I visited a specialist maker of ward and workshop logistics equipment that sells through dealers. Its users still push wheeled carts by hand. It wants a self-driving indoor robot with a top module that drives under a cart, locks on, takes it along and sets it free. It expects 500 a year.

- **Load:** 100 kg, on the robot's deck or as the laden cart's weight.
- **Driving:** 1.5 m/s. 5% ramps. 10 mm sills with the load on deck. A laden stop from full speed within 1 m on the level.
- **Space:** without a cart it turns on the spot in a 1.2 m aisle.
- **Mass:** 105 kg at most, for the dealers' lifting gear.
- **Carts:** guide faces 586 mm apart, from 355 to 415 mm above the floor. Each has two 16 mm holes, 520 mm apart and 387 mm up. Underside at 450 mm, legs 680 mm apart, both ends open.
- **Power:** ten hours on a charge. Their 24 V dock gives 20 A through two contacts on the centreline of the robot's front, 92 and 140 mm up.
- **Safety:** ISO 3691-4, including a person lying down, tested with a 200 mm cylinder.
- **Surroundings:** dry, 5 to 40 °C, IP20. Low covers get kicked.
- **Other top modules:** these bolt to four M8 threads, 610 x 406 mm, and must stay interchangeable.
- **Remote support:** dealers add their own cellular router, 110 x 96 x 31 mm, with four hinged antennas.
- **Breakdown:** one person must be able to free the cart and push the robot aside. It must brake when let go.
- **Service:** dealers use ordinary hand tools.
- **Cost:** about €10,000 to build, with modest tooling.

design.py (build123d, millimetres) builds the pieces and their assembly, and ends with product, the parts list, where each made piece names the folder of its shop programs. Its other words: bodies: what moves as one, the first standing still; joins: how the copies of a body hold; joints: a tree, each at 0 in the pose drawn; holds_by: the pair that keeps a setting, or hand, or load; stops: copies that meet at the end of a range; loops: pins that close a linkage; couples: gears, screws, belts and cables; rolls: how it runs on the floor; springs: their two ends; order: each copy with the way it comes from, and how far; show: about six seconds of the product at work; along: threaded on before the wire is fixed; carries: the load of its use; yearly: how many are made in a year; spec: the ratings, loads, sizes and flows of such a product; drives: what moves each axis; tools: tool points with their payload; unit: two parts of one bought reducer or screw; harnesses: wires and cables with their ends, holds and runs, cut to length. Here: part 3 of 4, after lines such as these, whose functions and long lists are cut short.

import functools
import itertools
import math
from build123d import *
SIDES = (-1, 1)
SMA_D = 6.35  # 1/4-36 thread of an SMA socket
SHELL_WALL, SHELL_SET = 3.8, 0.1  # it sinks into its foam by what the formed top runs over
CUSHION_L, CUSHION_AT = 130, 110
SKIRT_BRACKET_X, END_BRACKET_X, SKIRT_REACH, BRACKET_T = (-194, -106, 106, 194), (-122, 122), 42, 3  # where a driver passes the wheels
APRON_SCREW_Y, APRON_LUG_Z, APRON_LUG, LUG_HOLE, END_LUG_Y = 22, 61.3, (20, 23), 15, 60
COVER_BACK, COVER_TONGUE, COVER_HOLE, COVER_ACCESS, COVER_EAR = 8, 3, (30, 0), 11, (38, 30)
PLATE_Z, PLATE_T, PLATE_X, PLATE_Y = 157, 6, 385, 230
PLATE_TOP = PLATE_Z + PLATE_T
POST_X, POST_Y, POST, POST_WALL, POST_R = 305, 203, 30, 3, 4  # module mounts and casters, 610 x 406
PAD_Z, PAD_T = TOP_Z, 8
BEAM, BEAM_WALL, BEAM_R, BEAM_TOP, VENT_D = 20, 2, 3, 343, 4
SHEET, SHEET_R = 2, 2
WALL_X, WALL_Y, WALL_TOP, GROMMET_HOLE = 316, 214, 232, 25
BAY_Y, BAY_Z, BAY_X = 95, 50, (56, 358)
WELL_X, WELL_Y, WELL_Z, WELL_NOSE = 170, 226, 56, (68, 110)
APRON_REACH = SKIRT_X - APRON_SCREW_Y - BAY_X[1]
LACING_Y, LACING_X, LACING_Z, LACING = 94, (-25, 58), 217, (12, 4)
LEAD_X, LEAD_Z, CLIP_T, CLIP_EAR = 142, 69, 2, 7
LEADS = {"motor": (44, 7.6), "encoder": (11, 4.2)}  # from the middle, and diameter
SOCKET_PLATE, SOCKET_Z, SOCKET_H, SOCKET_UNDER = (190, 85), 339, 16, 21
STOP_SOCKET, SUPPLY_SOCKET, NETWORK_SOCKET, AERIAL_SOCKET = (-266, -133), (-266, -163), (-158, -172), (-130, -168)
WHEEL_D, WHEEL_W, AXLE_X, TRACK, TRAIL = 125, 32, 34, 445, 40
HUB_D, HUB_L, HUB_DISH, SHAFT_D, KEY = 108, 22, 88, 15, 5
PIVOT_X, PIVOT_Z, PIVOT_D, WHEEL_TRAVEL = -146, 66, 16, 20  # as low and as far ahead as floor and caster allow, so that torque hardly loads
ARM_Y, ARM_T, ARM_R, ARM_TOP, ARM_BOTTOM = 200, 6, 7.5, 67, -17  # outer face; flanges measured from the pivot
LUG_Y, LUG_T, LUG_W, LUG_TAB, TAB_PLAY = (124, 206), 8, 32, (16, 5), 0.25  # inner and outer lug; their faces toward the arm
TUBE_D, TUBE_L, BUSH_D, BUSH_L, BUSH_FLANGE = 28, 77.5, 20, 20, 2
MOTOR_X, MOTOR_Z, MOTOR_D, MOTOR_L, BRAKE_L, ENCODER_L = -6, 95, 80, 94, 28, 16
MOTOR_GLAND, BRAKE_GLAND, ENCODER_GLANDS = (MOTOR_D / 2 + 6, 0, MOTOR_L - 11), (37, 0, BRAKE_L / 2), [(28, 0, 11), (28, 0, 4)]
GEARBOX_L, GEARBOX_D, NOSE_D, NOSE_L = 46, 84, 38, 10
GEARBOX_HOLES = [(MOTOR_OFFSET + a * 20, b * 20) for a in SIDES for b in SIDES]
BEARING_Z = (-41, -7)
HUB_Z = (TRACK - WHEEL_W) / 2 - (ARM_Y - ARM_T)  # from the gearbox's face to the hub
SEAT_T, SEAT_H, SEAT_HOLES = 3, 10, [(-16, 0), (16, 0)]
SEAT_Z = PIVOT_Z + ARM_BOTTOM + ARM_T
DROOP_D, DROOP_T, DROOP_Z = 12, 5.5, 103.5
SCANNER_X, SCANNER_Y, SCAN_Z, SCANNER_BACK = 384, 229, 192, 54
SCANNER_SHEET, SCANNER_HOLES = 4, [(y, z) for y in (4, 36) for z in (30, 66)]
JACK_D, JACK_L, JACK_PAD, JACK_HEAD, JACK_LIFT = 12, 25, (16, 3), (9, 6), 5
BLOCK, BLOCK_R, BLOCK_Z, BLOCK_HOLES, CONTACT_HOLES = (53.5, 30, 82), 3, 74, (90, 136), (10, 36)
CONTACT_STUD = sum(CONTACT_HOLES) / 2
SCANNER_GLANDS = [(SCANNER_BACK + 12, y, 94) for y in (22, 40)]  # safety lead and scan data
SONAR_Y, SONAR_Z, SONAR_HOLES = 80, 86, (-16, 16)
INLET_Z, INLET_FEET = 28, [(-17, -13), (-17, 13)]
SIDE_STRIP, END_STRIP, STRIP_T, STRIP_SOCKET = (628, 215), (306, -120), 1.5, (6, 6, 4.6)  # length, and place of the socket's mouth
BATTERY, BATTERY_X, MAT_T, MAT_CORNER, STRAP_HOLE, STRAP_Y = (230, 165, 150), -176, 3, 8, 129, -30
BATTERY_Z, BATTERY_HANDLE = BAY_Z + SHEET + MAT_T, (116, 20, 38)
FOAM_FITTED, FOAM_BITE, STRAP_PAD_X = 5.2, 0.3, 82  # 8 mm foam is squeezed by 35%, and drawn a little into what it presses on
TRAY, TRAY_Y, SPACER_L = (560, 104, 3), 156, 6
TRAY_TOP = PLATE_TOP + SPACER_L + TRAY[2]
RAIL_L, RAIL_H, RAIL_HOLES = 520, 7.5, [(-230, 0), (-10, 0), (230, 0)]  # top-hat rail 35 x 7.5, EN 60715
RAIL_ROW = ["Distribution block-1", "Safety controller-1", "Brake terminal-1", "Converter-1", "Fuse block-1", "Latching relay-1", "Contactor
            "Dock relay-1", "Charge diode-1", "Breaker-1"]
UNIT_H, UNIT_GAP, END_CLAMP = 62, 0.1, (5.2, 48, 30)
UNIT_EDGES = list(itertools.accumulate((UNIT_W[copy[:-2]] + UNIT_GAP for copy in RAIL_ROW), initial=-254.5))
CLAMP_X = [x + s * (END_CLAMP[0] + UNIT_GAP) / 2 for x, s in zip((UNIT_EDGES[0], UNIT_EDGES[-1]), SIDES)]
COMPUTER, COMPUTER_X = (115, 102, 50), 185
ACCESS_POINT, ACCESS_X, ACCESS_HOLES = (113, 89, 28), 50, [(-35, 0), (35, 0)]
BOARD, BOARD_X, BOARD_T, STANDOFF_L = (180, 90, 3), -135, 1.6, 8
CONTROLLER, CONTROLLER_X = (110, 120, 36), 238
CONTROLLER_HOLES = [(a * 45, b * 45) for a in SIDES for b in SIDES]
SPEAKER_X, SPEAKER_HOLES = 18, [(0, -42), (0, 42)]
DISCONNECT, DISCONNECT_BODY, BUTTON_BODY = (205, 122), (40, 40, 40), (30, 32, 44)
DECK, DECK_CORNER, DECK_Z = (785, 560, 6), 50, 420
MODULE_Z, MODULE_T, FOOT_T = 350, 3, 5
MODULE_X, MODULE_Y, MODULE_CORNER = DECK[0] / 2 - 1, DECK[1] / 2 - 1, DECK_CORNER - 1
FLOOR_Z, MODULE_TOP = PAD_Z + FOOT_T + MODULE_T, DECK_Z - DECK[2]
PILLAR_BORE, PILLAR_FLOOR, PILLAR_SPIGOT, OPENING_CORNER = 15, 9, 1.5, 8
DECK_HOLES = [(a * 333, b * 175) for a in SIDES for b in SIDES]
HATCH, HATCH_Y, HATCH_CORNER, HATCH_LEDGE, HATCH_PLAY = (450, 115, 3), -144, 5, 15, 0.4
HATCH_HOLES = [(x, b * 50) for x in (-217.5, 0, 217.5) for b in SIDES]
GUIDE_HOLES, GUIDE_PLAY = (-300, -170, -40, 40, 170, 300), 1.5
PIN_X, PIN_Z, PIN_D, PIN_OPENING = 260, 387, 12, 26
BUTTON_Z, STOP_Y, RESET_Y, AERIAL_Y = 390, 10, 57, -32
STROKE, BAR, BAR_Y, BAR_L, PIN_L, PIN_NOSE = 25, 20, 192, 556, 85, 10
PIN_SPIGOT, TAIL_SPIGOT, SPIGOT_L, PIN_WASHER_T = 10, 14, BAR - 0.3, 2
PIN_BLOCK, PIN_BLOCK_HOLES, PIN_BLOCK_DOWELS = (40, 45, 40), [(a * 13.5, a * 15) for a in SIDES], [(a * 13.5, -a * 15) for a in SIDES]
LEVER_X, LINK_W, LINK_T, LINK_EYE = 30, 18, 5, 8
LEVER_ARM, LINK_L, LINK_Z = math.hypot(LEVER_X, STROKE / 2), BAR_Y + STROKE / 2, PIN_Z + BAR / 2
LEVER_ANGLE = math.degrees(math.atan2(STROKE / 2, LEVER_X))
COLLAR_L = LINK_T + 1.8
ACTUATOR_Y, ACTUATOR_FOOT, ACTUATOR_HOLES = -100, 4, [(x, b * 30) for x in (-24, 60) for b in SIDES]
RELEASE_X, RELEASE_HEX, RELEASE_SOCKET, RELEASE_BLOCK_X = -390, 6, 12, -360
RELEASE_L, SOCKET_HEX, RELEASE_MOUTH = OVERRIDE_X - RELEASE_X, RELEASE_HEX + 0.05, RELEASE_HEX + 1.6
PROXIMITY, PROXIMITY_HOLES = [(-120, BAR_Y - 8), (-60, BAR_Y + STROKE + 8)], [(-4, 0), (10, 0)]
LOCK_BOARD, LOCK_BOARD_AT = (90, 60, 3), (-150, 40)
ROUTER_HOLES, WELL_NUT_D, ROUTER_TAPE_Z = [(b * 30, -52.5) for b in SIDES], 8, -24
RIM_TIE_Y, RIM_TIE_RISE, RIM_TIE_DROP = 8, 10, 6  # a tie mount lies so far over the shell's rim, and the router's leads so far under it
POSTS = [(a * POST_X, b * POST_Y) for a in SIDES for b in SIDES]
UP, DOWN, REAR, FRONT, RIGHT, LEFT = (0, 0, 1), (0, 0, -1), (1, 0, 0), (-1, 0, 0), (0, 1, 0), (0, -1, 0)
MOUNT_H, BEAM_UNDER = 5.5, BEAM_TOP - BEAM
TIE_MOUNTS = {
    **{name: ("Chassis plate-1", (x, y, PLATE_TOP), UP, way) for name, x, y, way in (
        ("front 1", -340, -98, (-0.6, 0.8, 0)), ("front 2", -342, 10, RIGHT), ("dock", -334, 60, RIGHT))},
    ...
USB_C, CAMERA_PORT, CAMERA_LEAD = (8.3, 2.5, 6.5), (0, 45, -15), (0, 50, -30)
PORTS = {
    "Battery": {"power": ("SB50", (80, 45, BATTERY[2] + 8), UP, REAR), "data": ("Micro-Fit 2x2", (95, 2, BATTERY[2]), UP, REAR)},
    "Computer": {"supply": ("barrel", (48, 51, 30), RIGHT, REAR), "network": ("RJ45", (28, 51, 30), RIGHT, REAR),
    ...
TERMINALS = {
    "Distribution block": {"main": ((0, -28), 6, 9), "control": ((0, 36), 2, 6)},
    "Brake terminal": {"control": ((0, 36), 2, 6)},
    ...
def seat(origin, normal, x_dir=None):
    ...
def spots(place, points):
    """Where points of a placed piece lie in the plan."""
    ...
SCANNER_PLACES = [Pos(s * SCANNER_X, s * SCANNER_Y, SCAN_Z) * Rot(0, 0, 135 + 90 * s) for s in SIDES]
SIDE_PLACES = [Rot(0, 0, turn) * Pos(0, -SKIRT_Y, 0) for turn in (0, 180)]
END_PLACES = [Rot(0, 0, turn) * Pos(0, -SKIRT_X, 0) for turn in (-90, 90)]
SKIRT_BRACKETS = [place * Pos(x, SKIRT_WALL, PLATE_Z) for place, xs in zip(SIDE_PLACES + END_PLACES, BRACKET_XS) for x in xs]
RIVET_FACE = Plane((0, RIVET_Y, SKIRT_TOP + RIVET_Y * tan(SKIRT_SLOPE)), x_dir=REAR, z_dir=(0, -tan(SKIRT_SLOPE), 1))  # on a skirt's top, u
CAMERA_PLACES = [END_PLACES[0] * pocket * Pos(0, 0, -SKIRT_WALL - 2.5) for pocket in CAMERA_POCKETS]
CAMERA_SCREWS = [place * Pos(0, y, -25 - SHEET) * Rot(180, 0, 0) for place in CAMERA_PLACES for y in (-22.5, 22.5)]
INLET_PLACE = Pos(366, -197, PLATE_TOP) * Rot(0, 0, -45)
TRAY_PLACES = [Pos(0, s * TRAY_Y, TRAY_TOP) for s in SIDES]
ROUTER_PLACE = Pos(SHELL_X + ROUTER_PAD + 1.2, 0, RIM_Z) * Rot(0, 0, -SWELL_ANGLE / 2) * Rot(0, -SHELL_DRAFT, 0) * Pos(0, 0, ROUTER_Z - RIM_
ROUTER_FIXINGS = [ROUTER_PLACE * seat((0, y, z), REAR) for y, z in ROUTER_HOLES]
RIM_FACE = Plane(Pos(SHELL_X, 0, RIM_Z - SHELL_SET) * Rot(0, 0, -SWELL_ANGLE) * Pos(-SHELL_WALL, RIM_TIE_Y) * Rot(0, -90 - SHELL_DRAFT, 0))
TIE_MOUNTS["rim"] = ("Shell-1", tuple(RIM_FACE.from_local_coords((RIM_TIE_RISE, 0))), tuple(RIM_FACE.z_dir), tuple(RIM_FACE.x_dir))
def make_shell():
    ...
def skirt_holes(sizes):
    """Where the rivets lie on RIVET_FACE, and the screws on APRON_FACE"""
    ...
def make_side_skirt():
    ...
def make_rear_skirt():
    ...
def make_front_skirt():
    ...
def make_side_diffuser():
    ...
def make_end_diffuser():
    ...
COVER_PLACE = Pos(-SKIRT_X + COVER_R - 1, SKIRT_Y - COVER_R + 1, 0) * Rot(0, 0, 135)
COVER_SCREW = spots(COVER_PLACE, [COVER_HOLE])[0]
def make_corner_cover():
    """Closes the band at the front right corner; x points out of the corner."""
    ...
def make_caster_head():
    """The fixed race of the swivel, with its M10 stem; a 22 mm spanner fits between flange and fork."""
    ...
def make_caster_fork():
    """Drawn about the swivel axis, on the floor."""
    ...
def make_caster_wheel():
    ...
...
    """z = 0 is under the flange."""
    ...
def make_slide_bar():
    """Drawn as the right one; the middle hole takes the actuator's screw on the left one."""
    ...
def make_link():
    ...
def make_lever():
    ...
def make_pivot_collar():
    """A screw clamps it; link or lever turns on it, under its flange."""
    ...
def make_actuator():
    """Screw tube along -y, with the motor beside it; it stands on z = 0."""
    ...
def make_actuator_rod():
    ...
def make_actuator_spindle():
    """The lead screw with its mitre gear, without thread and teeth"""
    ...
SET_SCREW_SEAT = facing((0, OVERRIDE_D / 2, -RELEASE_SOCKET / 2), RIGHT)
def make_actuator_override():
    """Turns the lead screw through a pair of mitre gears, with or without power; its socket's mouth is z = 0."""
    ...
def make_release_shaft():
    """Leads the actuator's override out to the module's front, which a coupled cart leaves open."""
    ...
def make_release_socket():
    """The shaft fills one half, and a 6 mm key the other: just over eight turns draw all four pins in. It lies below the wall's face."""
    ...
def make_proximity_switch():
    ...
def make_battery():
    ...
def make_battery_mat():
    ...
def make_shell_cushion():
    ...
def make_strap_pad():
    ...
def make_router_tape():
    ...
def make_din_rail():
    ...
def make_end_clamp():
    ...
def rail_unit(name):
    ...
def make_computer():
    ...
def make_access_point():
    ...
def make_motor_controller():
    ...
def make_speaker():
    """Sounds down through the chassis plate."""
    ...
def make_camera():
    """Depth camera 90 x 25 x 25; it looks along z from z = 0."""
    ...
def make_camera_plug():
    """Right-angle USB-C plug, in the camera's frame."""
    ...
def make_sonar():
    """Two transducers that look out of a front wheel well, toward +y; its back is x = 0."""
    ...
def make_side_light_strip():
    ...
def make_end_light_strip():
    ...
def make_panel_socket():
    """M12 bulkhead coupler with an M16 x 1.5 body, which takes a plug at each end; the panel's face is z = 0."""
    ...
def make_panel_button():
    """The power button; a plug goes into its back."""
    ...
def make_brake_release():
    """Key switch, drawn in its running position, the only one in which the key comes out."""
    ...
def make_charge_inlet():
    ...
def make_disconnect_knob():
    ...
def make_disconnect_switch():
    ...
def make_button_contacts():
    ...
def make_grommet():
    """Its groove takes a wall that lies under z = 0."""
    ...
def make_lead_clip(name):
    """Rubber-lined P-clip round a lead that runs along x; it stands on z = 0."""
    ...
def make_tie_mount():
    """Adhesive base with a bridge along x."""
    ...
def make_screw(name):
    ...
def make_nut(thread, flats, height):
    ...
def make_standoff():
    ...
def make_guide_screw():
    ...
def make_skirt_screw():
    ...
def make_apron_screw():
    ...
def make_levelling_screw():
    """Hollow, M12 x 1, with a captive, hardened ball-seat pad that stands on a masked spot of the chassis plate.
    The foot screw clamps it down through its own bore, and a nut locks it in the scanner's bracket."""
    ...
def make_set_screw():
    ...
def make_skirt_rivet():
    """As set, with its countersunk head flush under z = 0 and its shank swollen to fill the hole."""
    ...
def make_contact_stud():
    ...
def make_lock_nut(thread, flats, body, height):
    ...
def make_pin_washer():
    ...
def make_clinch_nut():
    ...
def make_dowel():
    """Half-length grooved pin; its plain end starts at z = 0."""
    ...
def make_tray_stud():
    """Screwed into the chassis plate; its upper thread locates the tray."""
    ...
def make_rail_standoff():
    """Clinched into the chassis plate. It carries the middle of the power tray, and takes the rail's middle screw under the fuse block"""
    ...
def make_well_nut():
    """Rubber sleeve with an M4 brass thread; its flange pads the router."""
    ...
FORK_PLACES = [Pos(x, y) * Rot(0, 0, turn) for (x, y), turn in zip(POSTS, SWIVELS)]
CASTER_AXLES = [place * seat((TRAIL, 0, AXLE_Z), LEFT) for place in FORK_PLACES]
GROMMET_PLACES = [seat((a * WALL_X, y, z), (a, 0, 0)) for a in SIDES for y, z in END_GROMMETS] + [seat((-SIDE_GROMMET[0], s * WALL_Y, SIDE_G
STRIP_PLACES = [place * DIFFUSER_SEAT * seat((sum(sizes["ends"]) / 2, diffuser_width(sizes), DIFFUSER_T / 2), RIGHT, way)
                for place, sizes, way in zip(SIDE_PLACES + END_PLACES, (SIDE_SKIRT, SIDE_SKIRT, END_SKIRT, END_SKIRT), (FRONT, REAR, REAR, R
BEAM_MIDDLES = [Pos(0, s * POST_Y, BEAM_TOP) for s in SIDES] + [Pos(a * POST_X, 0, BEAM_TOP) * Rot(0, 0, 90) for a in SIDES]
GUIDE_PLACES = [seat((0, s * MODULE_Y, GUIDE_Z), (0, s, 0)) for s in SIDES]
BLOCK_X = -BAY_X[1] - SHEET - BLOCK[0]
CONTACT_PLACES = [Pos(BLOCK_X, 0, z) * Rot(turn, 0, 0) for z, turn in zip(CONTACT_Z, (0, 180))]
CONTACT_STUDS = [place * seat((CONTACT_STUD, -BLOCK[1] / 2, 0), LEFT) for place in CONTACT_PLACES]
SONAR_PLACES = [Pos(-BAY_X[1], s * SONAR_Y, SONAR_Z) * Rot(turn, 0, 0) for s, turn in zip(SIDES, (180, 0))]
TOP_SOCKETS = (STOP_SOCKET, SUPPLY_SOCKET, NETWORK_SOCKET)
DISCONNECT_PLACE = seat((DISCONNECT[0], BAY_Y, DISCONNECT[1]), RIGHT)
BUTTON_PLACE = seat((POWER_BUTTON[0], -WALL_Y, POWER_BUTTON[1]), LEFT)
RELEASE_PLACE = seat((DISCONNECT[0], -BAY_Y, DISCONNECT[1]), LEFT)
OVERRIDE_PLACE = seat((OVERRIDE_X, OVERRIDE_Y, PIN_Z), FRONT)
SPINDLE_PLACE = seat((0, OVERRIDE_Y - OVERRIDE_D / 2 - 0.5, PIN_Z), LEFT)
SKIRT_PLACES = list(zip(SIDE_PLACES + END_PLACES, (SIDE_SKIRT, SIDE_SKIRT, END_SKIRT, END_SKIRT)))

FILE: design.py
RIVET_PLACES = [place * RIVET_FACE.location * Pos(*p) for place, sizes in SKIRT_PLACES for p in skirt_holes(sizes)[0]]
APRON_SCREWS = [place * Pos(x, APRON_SCREW_Y, APRON_LUG_Z) for place, sizes in SKIRT_PLACES for x, _ in skirt_holes(sizes)[1]]
APRON_LUGS = [screw * Rot(0, 0, turn) * Pos(-APRON_REACH, 0) for screw, turn in zip(APRON_SCREWS, (0, 180) * 2 + (-90,) * 4)]
LUG_SCREWS = [lug * seat((-SHEET, 0, LUG_HOLE), FRONT) for lug in APRON_LUGS]
INLET_SEAT = INLET_PLACE * seat((0, 0, INLET_Z), REAR)
STOP_PLACE, RESET_PLACE, AERIAL_PLACE = [seat((MODULE_X, y, BUTTON_Z), REAR) for y in (STOP_Y, RESET_Y, AERIAL_Y)]
TUBE_Y = (LUG_Y[0] + LUG_Y[1] - TUBE_L) / 2
STANDOFFS = [(x, y - TRAY_Y, TRAY_TOP) for x, y in BOARD_POSTS] + [(x, y, FLOOR_Z) for x, y in LOCK_BOARD_POSTS]
UNITS = {"Battery-1": Pos(BATTERY_X, 0, BATTERY_Z), "Computer-1": TRAY_PLACES[0] * Pos(COMPUTER_X, 0), "Access point-1": TRAY_PLACES[0] * Pos(ACCESS_X, 0),
         "Motor controller-1": Pos(CONTROLLER_X, 0, BAY_Z + SHEET), "Cellular router-1": ROUTER_PLACE,
         **{copy: TRAY_PLACES[1] * Pos((a + b) / 2, 0, RAIL_H) for copy, a, b in zip(RAIL_ROW, UNIT_EDGES, UNIT_EDGES[1:])}}


def each(piece, places):
    return [(place if isinstance(place, Location) else Pos(*place)) * piece for place in places]


def screws(name, places):
    return each(make_screw(name), places)


def above(points, z):
    return [Pos(x, y, z) for x, y in points]


def below(points, z):
    return [seat((x, y, z), DOWN) for x, y in points]


if __name__ == "__main__":
    assembly = Compound(children=[
        Pos(0, 0, PLATE_TOP) * make_chassis_plate(),  # Chassis plate-1
        *each(make_bay(), [Rot(0, 0, 180), Location()]),  # Bay
        *each(make_well_wall(), [seat((a * WELL_X, s * BAY_Y, WELL_Z), (s, 0, 0)) for a in SIDES for s in SIDES]),  # Well wall
        *each(make_pivot_lug(), [seat((x, y, PIVOT_Z), LEFT) for x, y in LUGS]),  # Pivot lug
        *each(make_nut(10, 17, 8), above(POSTS, PLATE_TOP) + [seat((PIVOT_X, s * (LUG_Y[0] - LUG_T), PIVOT_Z), (0, -s, 0)) for s in SIDES]),  # Weld nut
        *each(make_post(), above(POSTS, PLATE_TOP)),  # Post
        *each(make_mounting_pad(), above(POSTS, PAD_Z)),  # Mounting pad
        *each(make_side_wall(), [seat((0, y, PLATE_TOP), LEFT) for y in (-WALL_Y, WALL_Y - SHEET)]),  # Side wall
        seat((POST_X + POST / 2, -WALL_Y, PLATE_TOP), LEFT) * make_button_plate(),  # Button plate-1
        *each(make_end_wall(), [seat((a * WALL_X, 0, PLATE_TOP), (a, 0, 0)) for a in SIDES]),  # End wall
        *each(make_lacing_bar(), [(0, s * LACING_Y, LACING_Z) for s in SIDES]),  # Lacing bar
        *each(make_cross_bar(), [Pos(x, 0, LACING_Z) * Rot(0, 0, 90) for x in LACING_X]),  # Cross bar
        Pos(LEAD_X, 0, LEAD_Z) * Rot(0, 0, 90) * make_lead_bar(),  # Lead bar-1
        *each(make_apron_lug(), APRON_LUGS),  # Apron lug
        *screws("Lug screw", LUG_SCREWS),  # Lug screw
        *each(make_side_beam(), [seat((POST / 2 - POST_X, s * POST_Y, BEAM_TOP - BEAM / 2), REAR) for s in SIDES]),  # Side beam
        *each(make_end_beam(), [seat((a * POST_X, POST / 2 - POST_Y, BEAM_TOP - BEAM / 2), RIGHT) for a in SIDES]),  # End beam
        Pos(0, 0, SOCKET_Z) * make_socket_plate(),  # Socket plate-1

        *each(make_caster_head(), above(POSTS, PLATE_Z)),  # Caster head
        *each(make_caster_fork(), FORK_PLACES),  # Caster fork
        *each(make_caster_wheel(), CASTER_AXLES),  # Caster wheel
        *each(make_caster_tyre(), CASTER_AXLES),  # Caster tyre
        *each(make_thread_guard(), [axle * Rot(turn, 0, 0) for axle in CASTER_AXLES for turn in (0, 180)]),  # Thread guard

        Pos(PIVOT_X, -ARM_Y, PIVOT_Z) * make_left_arm(),  # Left arm-1
        Pos(PIVOT_X, ARM_Y, PIVOT_Z) * make_right_arm(),  # Right arm-1
        *each(make_pivot_tube(), [seat((PIVOT_X, s * TUBE_Y, PIVOT_Z), (0, s, 0)) for s in SIDES]),  # Pivot tube
        *each(make_pivot_bush(), [seat((PIVOT_X, s * y, PIVOT_Z), (0, s * out, 0)) for s in SIDES for y, out in ((TUBE_Y, -1), (TUBE_Y + TUBE_L, 1))]),  # Pivot bush
        *each(make_pivot_sleeve(), [seat((PIVOT_X, s * LUG_Y[0], PIVOT_Z), (0, s, 0)) for s in SIDES]),  # Pivot sleeve
        *screws("Pivot bolt", [seat((PIVOT_X, s * (LUG_Y[1] + LUG_T), PIVOT_Z), (0, s, 0)) for s in SIDES]),  # Pivot bolt
        *each(make_spring_seat(), above(SPRINGS, SEAT_Z) + below(SPRINGS, PLATE_Z)),  # Spring seat
        *screws("Seat screw", above(SEAT_SCREWS, SEAT_Z + SEAT_H) + below(SEAT_SCREWS, PLATE_Z - SEAT_H)),  # Seat screw
        *each(make_spring(), above(SPRINGS, SEAT_Z + SEAT_T)),  # Spring
        *each(make_buffer(), below(BUFFERS, PLATE_Z) + above(BUFFERS, DROOP_Z)),  # Buffer
        *each(make_droop_stop(), above(BUFFERS, DROOP_Z)),  # Droop stop
        *screws("Droop screw", below(BUFFERS, DROOP_Z - DROOP_T)),  # Droop screw
        *each(make_gearbox(), GEARBOX_PLACES),  # Gearbox
        *each(make_output_shaft(), GEARBOX_PLACES),  # Output shaft
        *each(make_bearing_inner_ring(), [place * Pos(0, 0, z) for place in GEARBOX_PLACES for z in BEARING_Z]),  # Bearing inner ring
        *each(make_bearing_outer_ring(), [place * Pos(0, 0, z) for place in GEARBOX_PLACES for z in BEARING_Z]),  # Bearing outer ring
        *each(make_lip_seal(), [place * Pos(0, 0, NOSE_L - 7) for place in GEARBOX_PLACES]),  # Lip seal
        *each(make_motor(), MOTOR_PLACES),  # Motor
        *each(make_brake(), [place * Pos(0, 0, MOTOR_L) for place in MOTOR_PLACES]),  # Brake
        *each(make_encoder(), [place * Pos(0, 0, MOTOR_L + BRAKE_L) for place in MOTOR_PLACES]),  # Encoder
        *screws("Gearbox screw", [place * Pos(x, y, ARM_T) for place in GEARBOX_PLACES for x, y in GEARBOX_HOLES]),  # Gearbox screw
        *each(make_key(), [place * Pos(SHAFT_D / 2 - 3, 0, HUB_Z + HUB_L / 2) for place in GEARBOX_PLACES]),  # Key
        *each(make_wheel_hub(), [place * Pos(0, 0, HUB_Z) for place in GEARBOX_PLACES]),  # Wheel hub
        *each(make_drive_tread(), [place * Pos(0, 0, HUB_Z + WHEEL_W / 2) for place in GEARBOX_PLACES]),  # Drive tread
        *each(make_hub_washer(), [place * Pos(0, 0, HUB_Z + HUB_L) for place in GEARBOX_PLACES]),  # Hub washer
        *screws("Hub screw", [place * Pos(0, 0, HUB_Z + HUB_L + 2) for place in GEARBOX_PLACES]),  # Hub screw

        *each(make_scanner_bracket(), SCANNER_PLACES),  # Scanner bracket
        *each(make_scanner(), SCANNER_PLACES),  # Scanner
        *each(make_scanner_hood(), SCANNER_PLACES),  # Scanner hood
        *screws("Scanner screw", [place * seat((SCANNER_BACK + SCANNER_SHEET, y, z), REAR) for place in SCANNER_PLACES for y, z in SCANNER_HOLES]),  # Scanner screw
        *screws("Scanner foot screw", above(SCANNER_SCREWS, PLATE_TOP + JACK_L)),  # Scanner foot screw
        *each(make_levelling_screw(), above(SCANNER_SCREWS, PLATE_TOP)),  # Levelling screw
        *each(make_nut(JACK_D, 18, 6), above(SCANNER_SCREWS, PLATE_TOP + JACK_LIFT + SCANNER_SHEET)),  # Levelling nut
        Location() * make_sensor_bracket(),  # Sensor bracket-1
        *each(make_camera(), CAMERA_PLACES),  # Camera
        *each(make_camera_plug(), CAMERA_PLACES),  # Camera plug
        *screws("Camera screw", CAMERA_SCREWS),  # Camera screw
        Pos(BLOCK_X, 0, BLOCK_Z) * make_contact_block(),  # Contact block-1
        *screws("Block screw", [seat((SHEET - BAY_X[1], 0, z), REAR) for z in BLOCK_HOLES] + [seat((BAY_X[1] - SHEET, 0, BLOCK_HOLES[0]), FRONT)]),  # Block screw
        seat((BAY_X[1], 0, BLOCK_HOLES[0]), REAR) * make_apron_stay(),  # Apron stay-1
        *each(make_dock_contact(), CONTACT_PLACES),  # Dock contact
        *screws("Contact screw", [place * seat((x, -BLOCK[1] / 2 - SHEET, 0), LEFT) for place in CONTACT_PLACES for x in CONTACT_HOLES]),  # Contact screw
        *each(make_contact_stud(), CONTACT_STUDS),  # Contact stud
        *each(make_lock_nut(4, 7, 3.2, 5), [place * Pos(0, 0, SHEET) for place in CONTACT_STUDS]),  # Contact nut
        *each(make_sonar(), SONAR_PLACES),  # Sonar
        *screws("Sonar screw", [place * seat((SHEET, 0, z), REAR) for place in SONAR_PLACES for z in SONAR_HOLES]),  # Sonar screw
        *each(make_side_light_strip(), STRIP_PLACES[:2]),  # Side light strip
        *each(make_end_light_strip(), STRIP_PLACES[2:]),  # End light strip

        Pos(BATTERY_X, 0, BAY_Z + SHEET) * make_battery_mat(),  # Battery mat-1
        UNITS["Battery-1"] * make_battery(),  # Battery-1
        Pos(BATTERY_X, STRAP_Y, PLATE_TOP) * make_battery_strap(),  # Battery strap-1
        *each(make_strap_pad(), below([(BATTERY_X + a * STRAP_PAD_X, STRAP_Y) for a in SIDES], BATTERY_Z + BATTERY[2] + FOAM_FITTED)),  # Strap pad
        *screws("Strap screw", above(STRAP_SCREWS, PLATE_TOP + SHEET)),  # Strap screw
        UNITS["Motor controller-1"] * make_motor_controller(),  # Motor controller-1
        *screws("Controller screw", below(spots(UNITS["Motor controller-1"], CONTROLLER_HOLES), BAY_Z)),  # Controller screw
        *each(make_lead_clip("motor"), LEAD_CLIPS["motor"]),  # Motor lead clip
        *each(make_lead_clip("encoder"), LEAD_CLIPS["encoder"]),  # Encoder lead clip
        *screws("Clip screw", [(LEAD_X, y, LEAD_Z + CLIP_T) for y, _ in LEAD_HOLES]),  # Clip screw
        TRAY_PLACES[0] * make_computer_tray(),  # Computer tray-1
        TRAY_PLACES[1] * make_power_tray(),  # Power tray-1
        *each(make_tray_stud(), above(TRAY_STUDS, PLATE_TOP)),  # Tray stud
        *each(make_lock_nut(5, 8, 4.7, 6.2), above(TRAY_STUDS, TRAY_TOP)),  # Tray nut
        UNITS["Computer-1"] * make_computer(),  # Computer-1
        UNITS["Access point-1"] * make_access_point(),  # Access point-1
        *screws("Unit screw", below(spots(TRAY_PLACES[0], UNIT_SCREWS), TRAY_TOP - TRAY[2])),  # Unit screw
        *each(make_standoff(), STANDOFFS),  # Standoff
        TRAY_PLACES[0] * Pos(BOARD_X, 0, STANDOFF_L) * make_interface_board(),  # Interface board-1
        *screws("Board screw", [(x, y, z + STANDOFF_L + BOARD_T) for x, y, z in STANDOFFS]),  # Board screw
        TRAY_PLACES[1] * make_din_rail(),  # DIN rail-1
        *screws("Rail screw", above(spots(TRAY_PLACES[1], RAIL_HOLES), TRAY_TOP + 1)),  # Rail screw
        *each(make_nut(4, 7, 3.2), below(spots(TRAY_PLACES[1], RAIL_HOLES[::2]), TRAY_TOP - TRAY[2])),  # Rail nut
        Pos(*RAIL_STANDOFF[0], PLATE_Z) * make_rail_standoff(),  # Rail standoff-1
        *each(make_end_clamp(), [TRAY_PLACES[1] * Pos(x, 0, RAIL_H) for x in CLAMP_X]),  # End clamp
        UNITS["Safety controller-1"] * rail_unit("Safety controller"),  # Safety controller-1
        *each(rail_unit("Contactor"), [UNITS["Contactor-1"], UNITS["Contactor-2"]]),  # Contactor
        UNITS["Converter-1"] * rail_unit("Converter"),  # Converter-1
        UNITS["Distribution block-1"] * rail_unit("Distribution block"),  # Distribution block-1
        UNITS["Brake terminal-1"] * rail_unit("Brake terminal"),  # Brake terminal-1
        UNITS["Fuse block-1"] * rail_unit("Fuse block"),  # Fuse block-1
        UNITS["Dock relay-1"] * rail_unit("Dock relay"),  # Dock relay-1
        UNITS["Latching relay-1"] * rail_unit("Latching relay"),  # Latching relay-1
        UNITS["Charge diode-1"] * rail_unit("Charge diode"),  # Charge diode-1
        UNITS["Breaker-1"] * rail_unit("Breaker"),  # Breaker-1
        Pos(SPEAKER_X, 0, PLATE_TOP) * make_speaker(),  # Speaker-1
        *screws("Speaker screw", above(SPEAKER_SCREWS, PLATE_TOP + 3)),  # Speaker screw
        DISCONNECT_PLACE * make_disconnect_knob(),  # Disconnect knob-1
        DISCONNECT_PLACE * Pos(0, 0, -SHEET) * make_disconnect_switch(),  # Disconnect switch-1
        BUTTON_PLACE * make_panel_button(),  # Power button-1
        RELEASE_PLACE * make_brake_release(),  # Brake release-1
        INLET_PLACE * make_inlet_bracket(),  # Inlet bracket-1
        INLET_SEAT * make_charge_inlet(),  # Charge inlet-1
        INLET_SEAT * Pos(0, 0, -BRACKET_T - 4) * make_nut(22, 27, 4),  # Inlet nut-1
        *screws("Inlet screw", above(INLET_SCREWS, PLATE_TOP + BRACKET_T)),  # Inlet screw
        *each(make_panel_socket(), above(TOP_SOCKETS, SOCKET_Z)),  # Panel socket
        *each(make_nut(16, 19, 3), [place * Pos(0, 0, -SHEET - 3) for place in above(TOP_SOCKETS, SOCKET_Z) + [BUTTON_PLACE, RELEASE_PLACE]]),  # Panel nut
        *each(make_aerial_socket(), [Pos(*AERIAL_SOCKET, SOCKET_Z - SHEET), AERIAL_PLACE * Pos(0, 0, -MODULE_T)]),  # Aerial socket
        *each(make_nut(SMA_D, 9.5, 2.5), [Pos(*AERIAL_SOCKET, SOCKET_Z), AERIAL_PLACE]),  # Aerial nut
        *each(make_grommet(), GROMMET_PLACES),  # Grommet

        *each(make_side_skirt(), SIDE_PLACES),  # Side skirt
        END_PLACES[0] * make_front_skirt(),  # Front skirt-1
        END_PLACES[1] * make_rear_skirt(),  # Rear skirt-1
        *each(make_side_diffuser(), [place * DIFFUSER_SEAT for place in SIDE_PLACES]),  # Side diffuser
        *each(make_end_diffuser(), [place * DIFFUSER_SEAT for place in END_PLACES]),  # End diffuser
        *each(make_skirt_bracket(), SKIRT_BRACKETS),  # Skirt bracket
        *each(make_skirt_rivet(), RIVET_PLACES),  # Skirt rivet
        *each(make_skirt_screw(), below(SKIRT_SCREWS, PLATE_Z)),  # Skirt screw
        *each(make_apron_screw(), [place * Rot(180, 0, 0) for place in APRON_SCREWS]),  # Apron screw
        COVER_PLACE * make_corner_cover(),  # Corner cover-1
        *screws("Cover screw", below([COVER_SCREW], PLATE_Z - COVER_TONGUE)),  # Cover screw
        *each(make_shell_cushion(), [place * Pos(a * CUSHION_AT, 0) for place in BEAM_MIDDLES for a in SIDES]),  # Shell cushion
        Pos(0, 0, -SHELL_SET) * make_shell(),  # Shell-1

        Pos(0, 0, FLOOR_Z) * make_module_floor(),  # Module floor-1
        *each(make_module_foot(), above(POSTS, PAD_Z)),  # Module foot
        Rot(0, 0, 180) * make_module_front_wall(),  # Module front wall-1
        Location() * make_module_rear_wall(),  # Module rear wall-1
        *each(make_load_pillar(), above(POSTS, FLOOR_Z)),  # Load pillar
        *screws("Module bolt", above(POSTS, FLOOR_Z + PILLAR_FLOOR)),  # Module bolt
        *each(make_deck_pillar(), above(DECK_HOLES, FLOOR_Z)),  # Deck pillar
        *screws("Pillar screw", below(DECK_HOLES, FLOOR_Z - MODULE_T)),  # Pillar screw
        Pos(0, 0, DECK_Z) * make_deck(),  # Deck-1
        *screws("Deck screw", above(DECK_HOLES, DECK_Z)),  # Deck screw
        Pos(0, HATCH_Y, DECK_Z) * make_hatch(),  # Hatch-1
        *screws("Hatch screw", [(x, HATCH_Y + y, DECK_Z) for x, y in HATCH_HOLES]),  # Hatch screw
        *each(make_guide_rail(), GUIDE_PLACES),  # Guide rail
        *each(make_guide_screw(), [place * Pos(x, 0) for place in GUIDE_PLACES for x in GUIDE_HOLES]),  # Guide screw
        *each(make_clinch_nut(), below(PIN_BLOCK_SCREWS + ACTUATOR_SCREWS, FLOOR_Z - MODULE_T)),  # Clinch nut
        *each(make_pin_block(), PIN_BLOCKS),  # Pin block
        *each(make_dowel(), above(DOWELS, FLOOR_Z - MODULE_T)),  # Dowel
        *screws("Pin block screw", above(PIN_BLOCK_SCREWS, FLOOR_Z + PIN_BLOCK[2])),  # Pin block screw
        *each(make_pin_bush(), [place * BUSH_SEAT.location for place in PIN_BLOCKS]),  # Pin bush
        *each(make_slide_bar(), [Rot(0, 0, turn) * Pos(0, BAR_Y, PIN_Z) for turn in (180, 0)]),  # Slide bar
        *each(make_lock_pin(), ROD_SEATS[:2] + ROD_SEATS[3:5]),  # Lock pin
        *each(make_tail_rod(), ROD_SEATS[2::3]),  # Tail rod
        *each(make_pin_washer(), ROD_BACKS),  # Pin washer
        *screws("Pin screw", [place * Pos(0, 0, PIN_WASHER_T) for place in ROD_BACKS]),  # Pin screw
        Pos(0, 0, FLOOR_Z) * make_lever_post(),  # Lever post-1

        Pos(0, 0, LINK_Z - LINK_T) * Rot(0, 0, -LEVER_ANGLE) * make_lever(),  # Lever-1
        *each(make_link(), [(s * LEVER_X, s * (BAR_Y - LINK_L / 2), LINK_Z) for s in SIDES]),  # Link
        *each(make_pivot_collar(), LOCK_PIVOTS + LEVER_EYES),  # Pivot collar
        *screws("Collar screw", [(x, y, z + COLLAR_L) for x, y, z in LOCK_PIVOTS]),  # Collar screw
        *screws("Lever screw", [(x, y, z + COLLAR_L) for x, y, z in LEVER_EYES]),  # Lever screw
        Pos(0, ACTUATOR_Y, FLOOR_Z) * make_actuator(),  # Actuator-1
        seat((0, BAR / 2 - BAR_Y, PIN_Z), LEFT) * make_actuator_rod(),  # Actuator rod-1
        SPINDLE_PLACE * make_actuator_spindle(),  # Actuator spindle-1
        OVERRIDE_PLACE * make_actuator_override(),  # Actuator override-1
        OVERRIDE_PLACE * SET_SCREW_SEAT.location * make_set_screw(),  # Set screw-1
        OVERRIDE_PLACE * Pos(0, 0, -RELEASE_SOCKET) * make_release_shaft(),  # Release shaft-1
        OVERRIDE_PLACE * Pos(0, 0, RELEASE_L - RELEASE_SOCKET) * make_release_socket(),  # Release socket-1
        *screws("Rod screw", [seat((0, -BAR_Y - BAR / 2, PIN_Z), LEFT)]),  # Rod screw
        *screws("Actuator screw", above(ACTUATOR_SCREWS, FLOOR_Z + ACTUATOR_FOOT)),  # Actuator screw
        *screws("Floor screw", below([(0, 0)], FLOOR_Z - MODULE_T)),  # Floor screw
        *each(make_proximity_switch(), above(PROXIMITY, FLOOR_Z)),  # Proximity switch
        *screws("Switch screw", above(PROXIMITY_SCREWS, FLOOR_Z + 8)),  # Switch screw
        Pos(*LOCK_BOARD_AT, FLOOR_Z + STANDOFF_L) * make_lock_board(),  # Lock board-1
        *each(make_tie_mount(), [seat(*mount[1:]) for mount in TIE_MOUNTS.values()]),  # Tie mount
        STOP_PLACE * make_stop_base(),  # Stop base-1
        STOP_PLACE * make_stop_mushroom(),  # Stop mushroom-1
        RESET_PLACE * make_reset_bezel(),  # Reset bezel-1
        RESET_PLACE * make_reset_cap(),  # Reset cap-1
        STOP_PLACE * Pos(0, 0, -MODULE_T) * make_button_contacts(),  # Stop contacts-1
        RESET_PLACE * Pos(0, 0, -MODULE_T) * make_button_contacts(),  # Reset contacts-1

        *each(make_well_nut(), ROUTER_FIXINGS),  # Well nut
        *each(make_router_tape(), [ROUTER_PLACE * seat((0, y, ROUTER_TAPE_Z), FRONT) for y, _ in ROUTER_HOLES]),  # Router tape
        ROUTER_PLACE * make_cellular_router(),  # Cellular router-1
        *screws("Router screw", [place * Pos(0, 0, 2) for place in ROUTER_FIXINGS]),  # Router screw
        *each(make_aerial_stud(), AERIAL_STUDS[:4]),  # Aerial stud
        AERIAL_STUDS[4] * make_aerial_stud(),  # GPS socket-1
        *each(make_aerial_knuckle(), [place * Pos(0, 0, 2.5) for place in AERIAL_STUDS[:4]]),  # Aerial knuckle
        *each(make_paddle_aerial(), AERIAL_BLADES[:2]),  # Paddle aerial
        *each(make_tapered_aerial(), AERIAL_BLADES[2:]),  # Tapered aerial
    ])


# ---------------------------------------------------------------- wiring

def axis_of(place, way=UP):
    return tuple((place * Pos(*way)).position - place.position)


def end(copy, by, at, out, place=Location(), **more):
    return {"on": copy, "by": by, "at": list((place * Pos(*at)).position), "out": list(axis_of(place, out)), **more}


def port(copy, name, **more):
    kind, at, out, row = PORTS[copy[:-2]][name]
    return end(copy, kind, at, out, UNITS[copy], row=list(axis_of(UNITS[copy], row)), keyed="label", **more)


def terminal(copy, name="main", *numbers):
    """A row of push-in terminals, or only these poles of it."""
    (x, y), poles, pitch = TERMINALS[copy[:-2]][name]
    xs = {str(k): x + (k - (poles + 1) / 2) * pitch for k in numbers or range(1, poles + 1)}
    pins = {k: list((UNITS[copy] * Pos(u, y, UNIT_H)).position) for k, u in xs.items()}
    return end(copy, "ferrule", (sum(xs.values()) / len(xs), y, UNIT_H), UP, UNITS[copy], row=list(REAR), pins=pins)


def headers(board, *numbers):
    return {f"J{k}": {"board": f"{board} board-1", "ref": f"J{k}", "keyed": "label"} for k in numbers}


def strip_end(k):
    mouth = ((SIDE_STRIP, END_STRIP)[k // 2][1], 0, STRIP_T + STRIP_SOCKET[2] / 2)
    return end(LIGHT_STRIPS[k], "JST GH 3", mouth, REAR, STRIP_PLACES[k], row=list(axis_of(STRIP_PLACES[k], RIGHT)))


def button_end(copy, place, plug):
    return end(copy, plug, (0, 0, -20), DOWN, place, row=list(REAR))


def laced(bar, x, y, rise, along=REAR):
    return {"tie": bar, "at": [x, y, LACING_Z + rise], "along": list(along)}


def mounts(rise, *names):
    """Ties on adhesive mounts, round a bundle whose middle lies rise over the bridge."""
    return {name: {"tie": f"Tie mount-{k}", "at": list(Vector(at) + Vector(normal) * (MOUNT_H + rise)), "along": list(along)}
            for k, (name, (_, at, normal, along)) in enumerate(TIE_MOUNTS.items(), 1) if name in names}


def pairs(start, stop, size, *cores):
    """Wires from pin to like pin; each core is net, colour, amps."""
    return [[net, f"{start}.{k}", f"{stop}.{k}", f"{size} {colour}", amps] for k, (net, colour, amps) in enumerate(cores, 1)]


def supply(start, stop, net, amps):
    return pairs(start, stop, "AWG18" if amps > 3 else "AWG20", (net, "red", amps), ("GND", "black", amps))


def light(k, stop):
    return pairs(f"J{6 + k}", stop, "AWG26", ("+5V", "red", 0.3), (f"DIN{k}", "green", 0.01), ("GND", "black", 0.3))


def cable(kind, d, start, stop, nets=(), amps=0.1):
    cores = [[net, str(k), str(k), colour, amps] for k, (net, colour) in enumerate(zip(nets, CORE_COLOURS), 1)]
    return {"kind": kind, "d": d, "from": start, "to": stop, **({"cores": cores} if cores else {"amps": amps})}


def harness(name, after, ends, holds, runs, wires=(), cables=()):
    return {"name": name, "after": after, "ends": ends, "holds": holds, "runs": runs, "wires": list(wires), "cables": list(cables)}


def link(name, start, stop, length, size, *cores):
    """Short wires between two units on the rail; each core is net, amps."""
    wires = [[net, f"from.{a}", f"to.{b}", size, amps] for (net, amps), a, b in zip(cores, start["pins"], stop["pins"])]
    return harness(f"{name} link", IN_BASE, {"from": start, "to": stop}, {}, [["from", length, "to"]], wires)


def control(*wires):
    """Each is net, from, to, amps."""
    return [[net, a, b, f"AWG22 {'black' if net == 'GND' else 'red' if net.startswith('24V') else 'blue'}", amps] for net, a, b, amps in wires]


def encoder_end(k, gland):
    return end(f"Encoder-{k}", "lead", ENCODER_GLANDS[gland], REAR, MOTOR_PLACES[k - 1] * Pos(0, 0, MOTOR_L + BRAKE_L))


def clipped(name, k):
    at = LEAD_CLIPS[name][k - 1] * Pos(0, 0, LEADS[name][1] / 2 + CLIP_T)
    return {"clip": {"by": f"{name.title()} lead clip-{k}", "at": list(at.position), "along": list(REAR)}}


def drive_leads(hand, k):
    place, plug = MOTOR_PLACES[k - 1], functools.partial(port, "Motor controller-1")
    signals = ("5V_ENCODER", "GND", *[f"{name}{k}" for name in ("A", "B", "HALL_U", "HALL_V", "HALL_W")])
    return [harness(f"{hand} motor", IN_BASE, {"motor": end(f"Motor-{k}", "lead", MOTOR_GLAND, REAR, place), "plug": plug(f"motor {k}")}, clipped("motor", k),
                    [["motor", 124, "clip", 27, "plug"]],
                    pairs("motor", "plug", "AWG14 silicone", (f"U{k}", "yellow", 13), (f"V{k}", "green", 13), (f"W{k}", "blue", 13))),
            harness(f"{hand} encoder", IN_BASE, {"encoder": encoder_end(k, 0), "plug": plug(f"encoder {k}")}, clipped("encoder", k),
                    [["encoder", 137, "clip", 33, "plug"]], cables=[cable("7x0.08 screened robot cable", 4.2, "encoder", "plug", signals, 0.05)])]


LIGHT_STRIPS = [f"{kind} light strip-{k}" for kind in ("Side", "End") for k in (1, 2)]
IN_BASE, IN_MODULE = "Strap screw-2", "Module bolt-1"
CORE_COLOURS = ("white", "brown", "green", "yellow", "grey", "pink", "blue", "red")  # DIN 47100
STOP_NETS = ("TEST_A", "STOP_A", "TEST_B", "STOP_B", "RESET_OUT", "RESET_IN")
PUSH_NETS = ("PUSH_KEYED", "PUSH_HELD")
TOP_NETS = ("24V_TOP", "GND", "TOP_TX", "TOP_RX", "24V_LOCK")
PLUS, MINUS = "10 mm2 silicone red", "10 mm2 silicone black"
CHARGE_PLUS, CHARGE_MINUS = "4 mm2 silicone red", "4 mm2 silicone black"
SOCKET_TAIL, SOCKET_MOUTH = SOCKET_Z - SOCKET_UNDER, SOCKET_Z + SOCKET_H

# Rails
#   FUSED        battery (70 A fuse), disconnect switch and 40 A breaker, on 10 mm2; 21 to 29.4 V. 34 A at rated torque (2 x 13 + 8), 60 A for seconds.
#                The inlet (12 A) charges it through one diode, the dock (20 A) through the dock relay and the other.
#   24V_STANDBY  FUSED through a 2 A fuse, for power button and brake release; it is there with the robot off, and feeds nothing unless a button is held.
#                The computer switches the robot off with a tenth of the charge left, which is kept for the brakes. If the pack is dead, a hand pack in the inlet feeds FUSED,
#                with the disconnect switch off.
#   24V_BAT      FUSED through the latching relay. The power button sets it; pressed again, it tells the computer to shut down, and the interface board then resets it.
#   24V_LOGIC    24V_BAT through a 3 A fuse. It keeps the motor controller and its encoders alive in a stop, and its bus charged, so that the contactors close without inrush.
#   +24V         24V_BAT through a 15 A fuse and the converter; 4.9 A at most of 8.3. The interface board fuses it into 24V_PC 3 A, 24V_SAFE 3 A, 24V_TOP 2 A,
#                24V_AUX 1.5 A, 24V_AP 1 A and 24V_LTE 1 A.
#   +5V          step-down on the interface board, behind a 0.5 A fuse; 2 A, for light strips, sonars and speaker.
# Stop circuit
#   24V_DRIVE    from 24V_BAT through both contactors to the motor controller; 26 A, 52 A for peaks.
#   24V_BRAKE    from 24V_AUX through the safety controller's first relay output and both contactors; 0.5 A to lift both brakes, which the brake terminal then holds
#                at half the voltage with 0.13 A. It has no link with the motors' bus, so rolling wheels can't hold the brakes open.
#   24V_LOCK     from 24V_TOP through the safety controller's second relay output to the lock board's H-bridge, 1 A. It is on while the wheels stand and the stop button
#                is out, so the pins can be drawn on the brakes, in a field stop, on charge and with the key turned. Without power, the hand release draws them.
#   The safety controller drops the contactors, the brakes' output and both torque-off lines on the stop button, a scanner's field, overspeed, a charger in the inlet
#   or a turned brake release key. For parking it drops only the brakes' output and the torque-off lines.
#   To push the robot, 24V_STANDBY reaches the brakes through three contacts in series: the key switch, the stop button's third, and the blue button's second.
#   The brakes close as soon as the hand leaves the blue button or the stop button is struck; the key alone opens nothing.
# Drivers and inputs
#   Motors and first encoder pick-ups: motor controller, each by its own lead. Brakes and second pick-ups: brake terminal and safety controller, by the Wheel safety harness.
#   Scanners' outputs, stop and reset buttons, inlet pilot, contactor coils and mirror contacts: safety controller, by the Safety and Module stop harnesses.
#   Scans: computer, by RS-422 in the Safety harness. Battery's charge, current and heat, which also confirm a docking: computer, by RS-485 in the Signal harness.
#   Cameras, interface board, motor controller: computer, by USB. Lights, sonars, speaker: interface board, by the Signal and Left light harnesses.
#   Lock actuator and its two switches: lock board, which is fed through the supply socket in the shell's top.
HARNESSES = [
    harness("Power", IN_BASE,
            {"battery": port("Battery-1", "power"), "controller": port("Motor controller-1", "power"), "logic": port("Motor controller-1", "logic"),
             "switch": end("Disconnect switch-1", "ferrule", (0, DISCONNECT_BODY[1] / 2, -30), RIGHT, DISCONNECT_PLACE, row=list(REAR), pitch=14),
             "breaker": terminal("Breaker-1"), "diodes": terminal("Charge diode-1", "main", 2), "dock relay": terminal("Dock relay-1"), "relay": terminal("Latching relay-1", "main", 1),
             "minus": terminal("Distribution block-1"), "converter": terminal("Converter-1", "main", 1), "fuse": terminal("Fuse block-1", "logic"), "K2": terminal("Contactor-2", "main", 2),
             "inlet": end("Charge inlet-1", "spade 6.3", (0, -3, -20), DOWN, INLET_SEAT, row=list(axis_of(INLET_SEAT, REAR)), pitch=10),
             **{f"dock {k}": end(f"Dock contact-{k}", "ring M4", (CONTACT_STUD, -BLOCK[1] / 2 - SHEET, 0), out, CONTACT_PLACES[k - 1], row=list(row))
                for k, out, row in ((1, UP, LEFT), (2, DOWN, RIGHT))}},
            {**{f"p{k}": laced("Lacing bar-2", x, LACING_Y, rise) for k, (x, rise) in enumerate(((-265, 5), (-160, 8.5), (-105, 8.5), (25, 8), (85, 9), (140, 9), (195, 9), (270, 5)), 1)},
             **mounts(5, "dock", "inlet 1", "inlet 2")},
            [["dock 1", 120, [-372, -12, 174], "dock"], ["dock 2", 150, [-378, 20, 165], "dock"],
             ["dock", 140, [-316, 115, 183], "p1", 106, "p2", 56, "p3", 131, "p4", 61, "p5", 56, "p6", 56, "p7", 76, "p8", 87, "inlet 2", 110, "inlet 1", 130, [316, -115, 183], "inlet"],
             ["minus", 117, "p2"], ["battery", 180, "p2"], ["converter", 150, "p3"], ["fuse", 80, "p4"], ["relay", 113, "p5"], ["K2", 115, "p7"], ["dock relay", 125, "p6"],
             ["diodes", 106, "p8"], ["breaker", 140, "p6"], ["switch", 140, [195, 62, 205], "p6"], ["controller", 185, [250, 55, 205], "p7"], ["logic", 185, [235, 60, 215], "p7"]],
            [["BATTERY", "battery.1", "switch.1", PLUS, 34], ["GND", "battery.2", "minus.2", MINUS, 34], ["SWITCHED", "switch.2", "breaker.1", PLUS, 34],
             ["FUSED", "breaker.2", "relay.1", PLUS, 34], ["24V_DRIVE", "K2.2", "controller.1", PLUS, 26], ["GND", "minus.3", "controller.2", MINUS, 26],
             ["24V_LOGIC", "fuse.1", "logic.1", "AWG20 silicone red", 0.2], ["GND", "minus.6", "logic.2", "AWG20 silicone black", 0.2],
             ["GND", "minus.5", "converter.1", CHARGE_MINUS, 8], ["DOCK", "dock 1.1", "dock relay.1", CHARGE_PLUS, 20], ["GND", "dock 2.1", "minus.1", CHARGE_MINUS, 20],
             ["INLET", "inlet.1", "diodes.2", CHARGE_PLUS, 12], ["GND", "inlet.2", "minus.4", CHARGE_MINUS, 12]]),
    link("Relay", terminal("Latching relay-1", "main", 2), terminal("Contactor-1", "main", 1), 65, PLUS, ("24V_BAT", 26)),
    link("Contactor", terminal("Contactor-1", "main", 2), terminal("Contactor-2", "main", 1), 75, PLUS, ("DRIVE_LINK", 26)),
    link("Fuse", terminal("Latching relay-1", "twin"), terminal("Fuse block-1", "in"), 90, PLUS, ("FUSED", 1), ("24V_BAT", 8)),
    link("Converter", terminal("Fuse block-1", "converter"), terminal("Converter-1", "main", 2), 76, CHARGE_PLUS, ("24V_CONVERTER", 8)),
    link("Dock", terminal("Dock relay-1", "out"), terminal("Charge diode-1", "main", 1), 78, CHARGE_PLUS, ("DOCKED", 20)),
    link("Charge", terminal("Charge diode-1", "out"), terminal("Breaker-1", "twin"), 74, PLUS, ("FUSED", 20)),
    harness("Signal", IN_BASE,
            {**headers("Interface", 1, 2, 3, 4, 5, 8, 9, 10, 11, 12, 13, 14), "converter": port("Converter-1", "out"), "torque off": port("Motor controller-1", "torque off"),
             "battery": port("Battery-1", "data"), "serial": port("Computer-1", "serial 3"),
             "computer": port("Computer-1", "supply"), **{f"usb {k}": port("Computer-1", f"usb {k}") for k in (2, 3, 4)},
             "access": port("Access point-1", "supply"), **{f"lan {k}": port("Access point-1", f"lan {k}") for k in (1, 2, 3)},
             "safety": port("Safety controller-1", "supply"), "gateway": port("Safety controller-1", "network"),
             "top lan": end("Panel socket-3", "M12 4", (*NETWORK_SOCKET, SOCKET_TAIL), DOWN, exit=list(RIGHT)),
             "router": port("Cellular router-1", "supply", after="Router screw-1"), "router lan": port("Cellular router-1", "network", after="Router screw-1"),
             **{f"camera {k}": end(f"Camera-{k}", "USB-C", CAMERA_LEAD, DOWN, CAMERA_PLACES[k - 1], drawn=f"Camera plug-{k}") for k in (1, 2)},
             **{f"sonar {k}": end(f"Sonar-{k}", "lead", (-373, s * 90, SONAR_Z + 26), UP) for k, s in enumerate(SIDES, 1)},
             "right light": strip_end(1), "front light": strip_end(2), "rear light": strip_end(3),
             "speaker": end("Speaker-1", "spade 2.8", (SPEAKER_X - 24, 0, PLATE_TOP + 14), UP, row=list(RIGHT), pitch=8)},
            {**{f"s{k}": laced("Lacing bar-1", x, -LACING_Y, rise) for k, (x, rise) in enumerate(((-250, 6), (-170, 4.5), (-80, 7), (0, 8), (75, 7), (175, 5), (265, 4.5)), 1)},
             "c1": laced("Cross bar-1", LACING_X[0], -35, 6, RIGHT), "c2": laced("Cross bar-1", LACING_X[0], 30, 6, RIGHT),
             "rim": {"tie": f"Tie mount-{len(TIE_MOUNTS)}", "at": list(RIM_FACE.from_local_coords((-RIM_TIE_DROP, 0, MOUNT_H))), "along": [0.65, 0.7, -0.25], "after": "Router screw-1"},
             "rear": {"at": [340, 3, 206], "along": list(REAR)}, **mounts(5, "front 1", "front 2"), **mounts(2, *[f"light {k}" for k in range(1, 6)])},
            [["front 2", 115, "front 1", 125, [-316, -115, 183], "s1", 81, "s2", 91, "s3", 81, "s4", 76, "s5", 102, "s6", 91, "s7", 150, [290, -25, 212], [316, 0, 205], "rear"],
             ["s4", 78, "c1", 66, "c2", 130, "converter"], ["c2", 195, "safety"], ["c2", 165, "gateway"], ["c1", 70, "speaker"], ["c1", 95, "battery"], ["serial", 120, "s5"],
             ["s1", 115, [-290, -112, 205], "light 1", 120, "light 2", 105, "light 3", 140, [-268, 196, 204], [-262, 216, 205], "right light"],
             ["front 1", 50, "camera 1"], ["front 1", 104, [-374, -88, 172], "sonar 1"], ["light 1", 145, [-316, 0, 207], "light 4", 115, "front light"],
             {"via": ["front 2", 103, [-345, 60, 182], [-358, 82, 174], "camera 2"], "dressed": True},
             {"via": ["front 2", 148, [-352, 55, 174], [-374, 88, 174], [-374, 90, 150], "sonar 2"], "dressed": True},
             ["rear", 90, "light 5", 115, "rear light"], ["rear", 85, "rim"], ["rim", 78, "router"], ["rim", 55, "router lan"],
             ["J9", 90, "s1"], ["J11", 110, "s1"], ["J12", 75, "s1"], ["J8", 100, "s1"],
             ["J1", 150, "c1"], ["J2", 105, "s4"], ["J3", 120, "s4"], ["J4", 85, "s4"], ["J5", 165, "c1"], ["J10", 115, "s4"], ["J13", 180, "c1"], ["J14", 110, "s3"],
             ["top lan", 150, "s3"], ["access", 50, "s4"], ["lan 1", 95, "c1"], ["lan 2", 125, "s4"], ["lan 3", 135, "s6"],
             ["usb 2", 130, "s5"], ["usb 3", 115, "s5"], ["usb 4", 100, "s5"], ["computer", 75, "s6"], ["torque off", 190, "s6"]],
            [*supply("converter", "J1", "+24V", 4.9), *supply("J2", "computer", "24V_PC", 1), *supply("J3", "access", "24V_AP", 0.2),
             ["24V_SAFE", "J5.1", "safety.5", "AWG20 red", 1.2], ["GND", "J5.2", "safety.6", "AWG20 black", 1.2],
             *light(2, "right light"), *light(3, "front light"), *light(4, "rear light"), *pairs("J13", "speaker", "AWG24", ("SPK_P", "white", 0.5), ("SPK_N", "grey", 0.5))],
            [cable("2x0.34 cable", 4, "J4", "router", ("24V_LTE", "GND"), 0.5), cable("4x0.14 screened cable", 4, "torque off", "safety", ("STO_A", "STO_A_RETURN", "STO_B", "STO_B_RETURN"), 0.02),
             cable("3x0.14 screened cable", 3.8, "battery", "serial", ("BMS_A", "BMS_B", "BMS_COMMON"), 0.02),
             *[cable("4x0.14 cable", 3.5, f"J{10 + k}", f"sonar {k}", ("+5V", f"TRIG{k}", f"ECHO{k}", "GND"), 0.03) for k in (1, 2)],
             cable("USB cable", 3.6, "usb 2", "J14"), cable("USB cable", 3.6, "usb 3", "camera 1", amps=0.7), cable("USB cable", 3.6, "usb 4", "camera 2", amps=0.7),
             cable("Cat6", 4, "lan 1", "gateway"), cable("Cat6", 4, "lan 2", "top lan"), cable("yellow Cat6", 5, "lan 3", "router lan")]),
    harness("Safety", IN_BASE,
            {**{f"{name} {k}": end(f"Scanner-{k}", "lead", gland, REAR, SCANNER_PLACES[k - 1]) for k in (1, 2) for name, gland in zip(("scanner", "scans"), SCANNER_GLANDS)},
             **{f"input {k}": port("Safety controller-1", f"scanner {k}") for k in (1, 2)}, **{f"serial {k}": port("Computer-1", f"serial {k}") for k in (1, 2)},
             "stop input": port("Safety controller-1", "stop"), "io": port("Safety controller-1", "coils"), "relays": port("Safety controller-1", "relays"), **headers("Interface", 16),
             "socket": end("Panel socket-1", "M12 8", (*STOP_SOCKET, SOCKET_TAIL), DOWN, exit=list(RIGHT)),
             **{name: terminal(copy, "control") for name, copy in (("minus", "Distribution block-1"), ("brakes", "Brake terminal-1"), ("fuse", "Fuse block-1"),
                                                                   ("relay", "Latching relay-1"), ("K1", "Contactor-1"), ("K2", "Contactor-2"), ("dock relay", "Dock relay-1"))},
             "button": button_end("Power button-1", BUTTON_PLACE, "JST PHD 2x2"), "release": button_end("Brake release-1", RELEASE_PLACE, "JST PHD 2x4"),
             "pilot": end("Charge inlet-1", "spade 2.8", (0, 6, -20), DOWN, INLET_SEAT, row=list(axis_of(INLET_SEAT, REAR)), pitch=6)},
            {**mounts(7, *[name for name in TIE_MOUNTS if name.startswith(("front beam", "right beam", "rear beam"))]), **mounts(2.5, "rear beam 3"), **mounts(3, "key")},
            [["front beam 1", 146, "front beam 2", 150, "right beam 1", 76, "right beam 2", 91, "right beam 3", 86, "right beam 4", 86, "right beam 5", 126, "right beam 6",
              160, "rear beam 1", 141, "rear beam 2", 96, "rear beam 3"],
             ["scanner 1", 140, "front beam 1"], ["scans 1", 135, "front beam 1"], {"via": ["socket", 95, "front beam 1"], "cover": "braid"},
             {"via": ["J16", 250, "front beam 1"], "cover": "braid"}, ["relays", 90, "right beam 2"],
             ["input 1", 88, "right beam 1"], ["stop input", 105, "right beam 1"], ["minus", 120, "right beam 2"], ["io", 100, "right beam 3"], ["input 2", 105, "right beam 3"],
             ["brakes", 85, "right beam 3"], ["fuse", 90, "right beam 4"], ["relay", 80, "right beam 4"], ["K1", 90, "right beam 5"], ["K2", 85, "right beam 5"],
             ["dock relay", 105, "right beam 5"], ["scanner 2", 150, "right beam 6"], ["scans 2", 105, "rear beam 1"],
             ["serial 1", 185, "rear beam 2"], ["serial 2", 160, "rear beam 2"], ["release", 170, "key", 110, "rear beam 2"], ["button", 145, "rear beam 3"], ["pilot", 140, [331, -168, 235], "rear beam 3"]],
            control(("K1_ON", "io.1", "K1.1", 0.1), ("GND", "io.2", "K1.2", 0.1), ("K2_ON", "io.3", "K2.1", 0.1), ("GND", "io.4", "K2.2", 0.1),
                    ("MIRROR_OUT", "io.5", "K1.3", 0.02), ("MIRROR_LINK", "K1.4", "K2.3", 0.02), ("MIRROR_IN", "K2.4", "io.6", 0.02),
                    ("24V_AUX", "J16.1", "relays.1", 0.5), ("BRAKE_ON", "relays.2", "K1.5", 0.5), ("BRAKE_LINK", "K1.6", "K2.5", 0.5), ("BRAKE_RUN", "K2.6", "release.1", 0.5),
                    ("24V_STANDBY", "fuse.1", "release.6", 0.5), (PUSH_NETS[0], "release.8", "socket.7", 0.5), (PUSH_NETS[1], "socket.8", "release.5", 0.5),
                    ("24V_BRAKE", "release.3", "brakes.1", 0.5), ("GND", "brakes.2", "minus.1", 0.5),
                    *[(net, f"socket.{k}", f"stop input.{k}", 0.02) for k, net in enumerate(STOP_NETS, 1)],
                    ("RELEASE_OUT", "io.7", "release.2", 0.02), ("RELEASE_IN", "release.4", "io.8", 0.02),
                    ("PILOT_OUT", "io.9", "pilot.1", 0.02), ("PILOT_IN", "pilot.2", "io.10", 0.02),
                    ("24V_TOP", "J16.2", "relays.3", 1), ("24V_LOCK", "relays.4", "J16.3", 1),
                    ("24V_AUX", "J16.4", "dock relay.1", 0.1), ("DOCK_ON", "dock relay.2", "J16.5", 0.1),
                    ("24V_STANDBY", "fuse.2", "button.1", 0.2), ("POWER_ON", "button.3", "relay.1", 0.2), ("GND", "relay.2", "minus.2", 0.2),
                    ("24V_AUX", "J16.6", "relay.3", 0.2), ("POWER_OFF", "relay.4", "J16.7", 0.2), ("BUTTON", "J16.8", "button.2", 0.01), ("GND", "button.4", "J16.9", 0.01)),
            [*[cable("6x0.25 screened cable", 6.1, f"scanner {k}", f"input {k}", ("24V_SAFE", "GND", f"OSSD_A{k}", f"OSSD_B{k}", f"EFI_A{k}", f"EFI_B{k}"), 0.35) for k in (1, 2)],
             *[cable("4x0.14 screened cable", 4, f"scans {k}", f"serial {k}", [f"SCAN{k}_{line}" for line in ("TXP", "TXN", "RXP", "RXN")], 0.02) for k in (1, 2)]]),
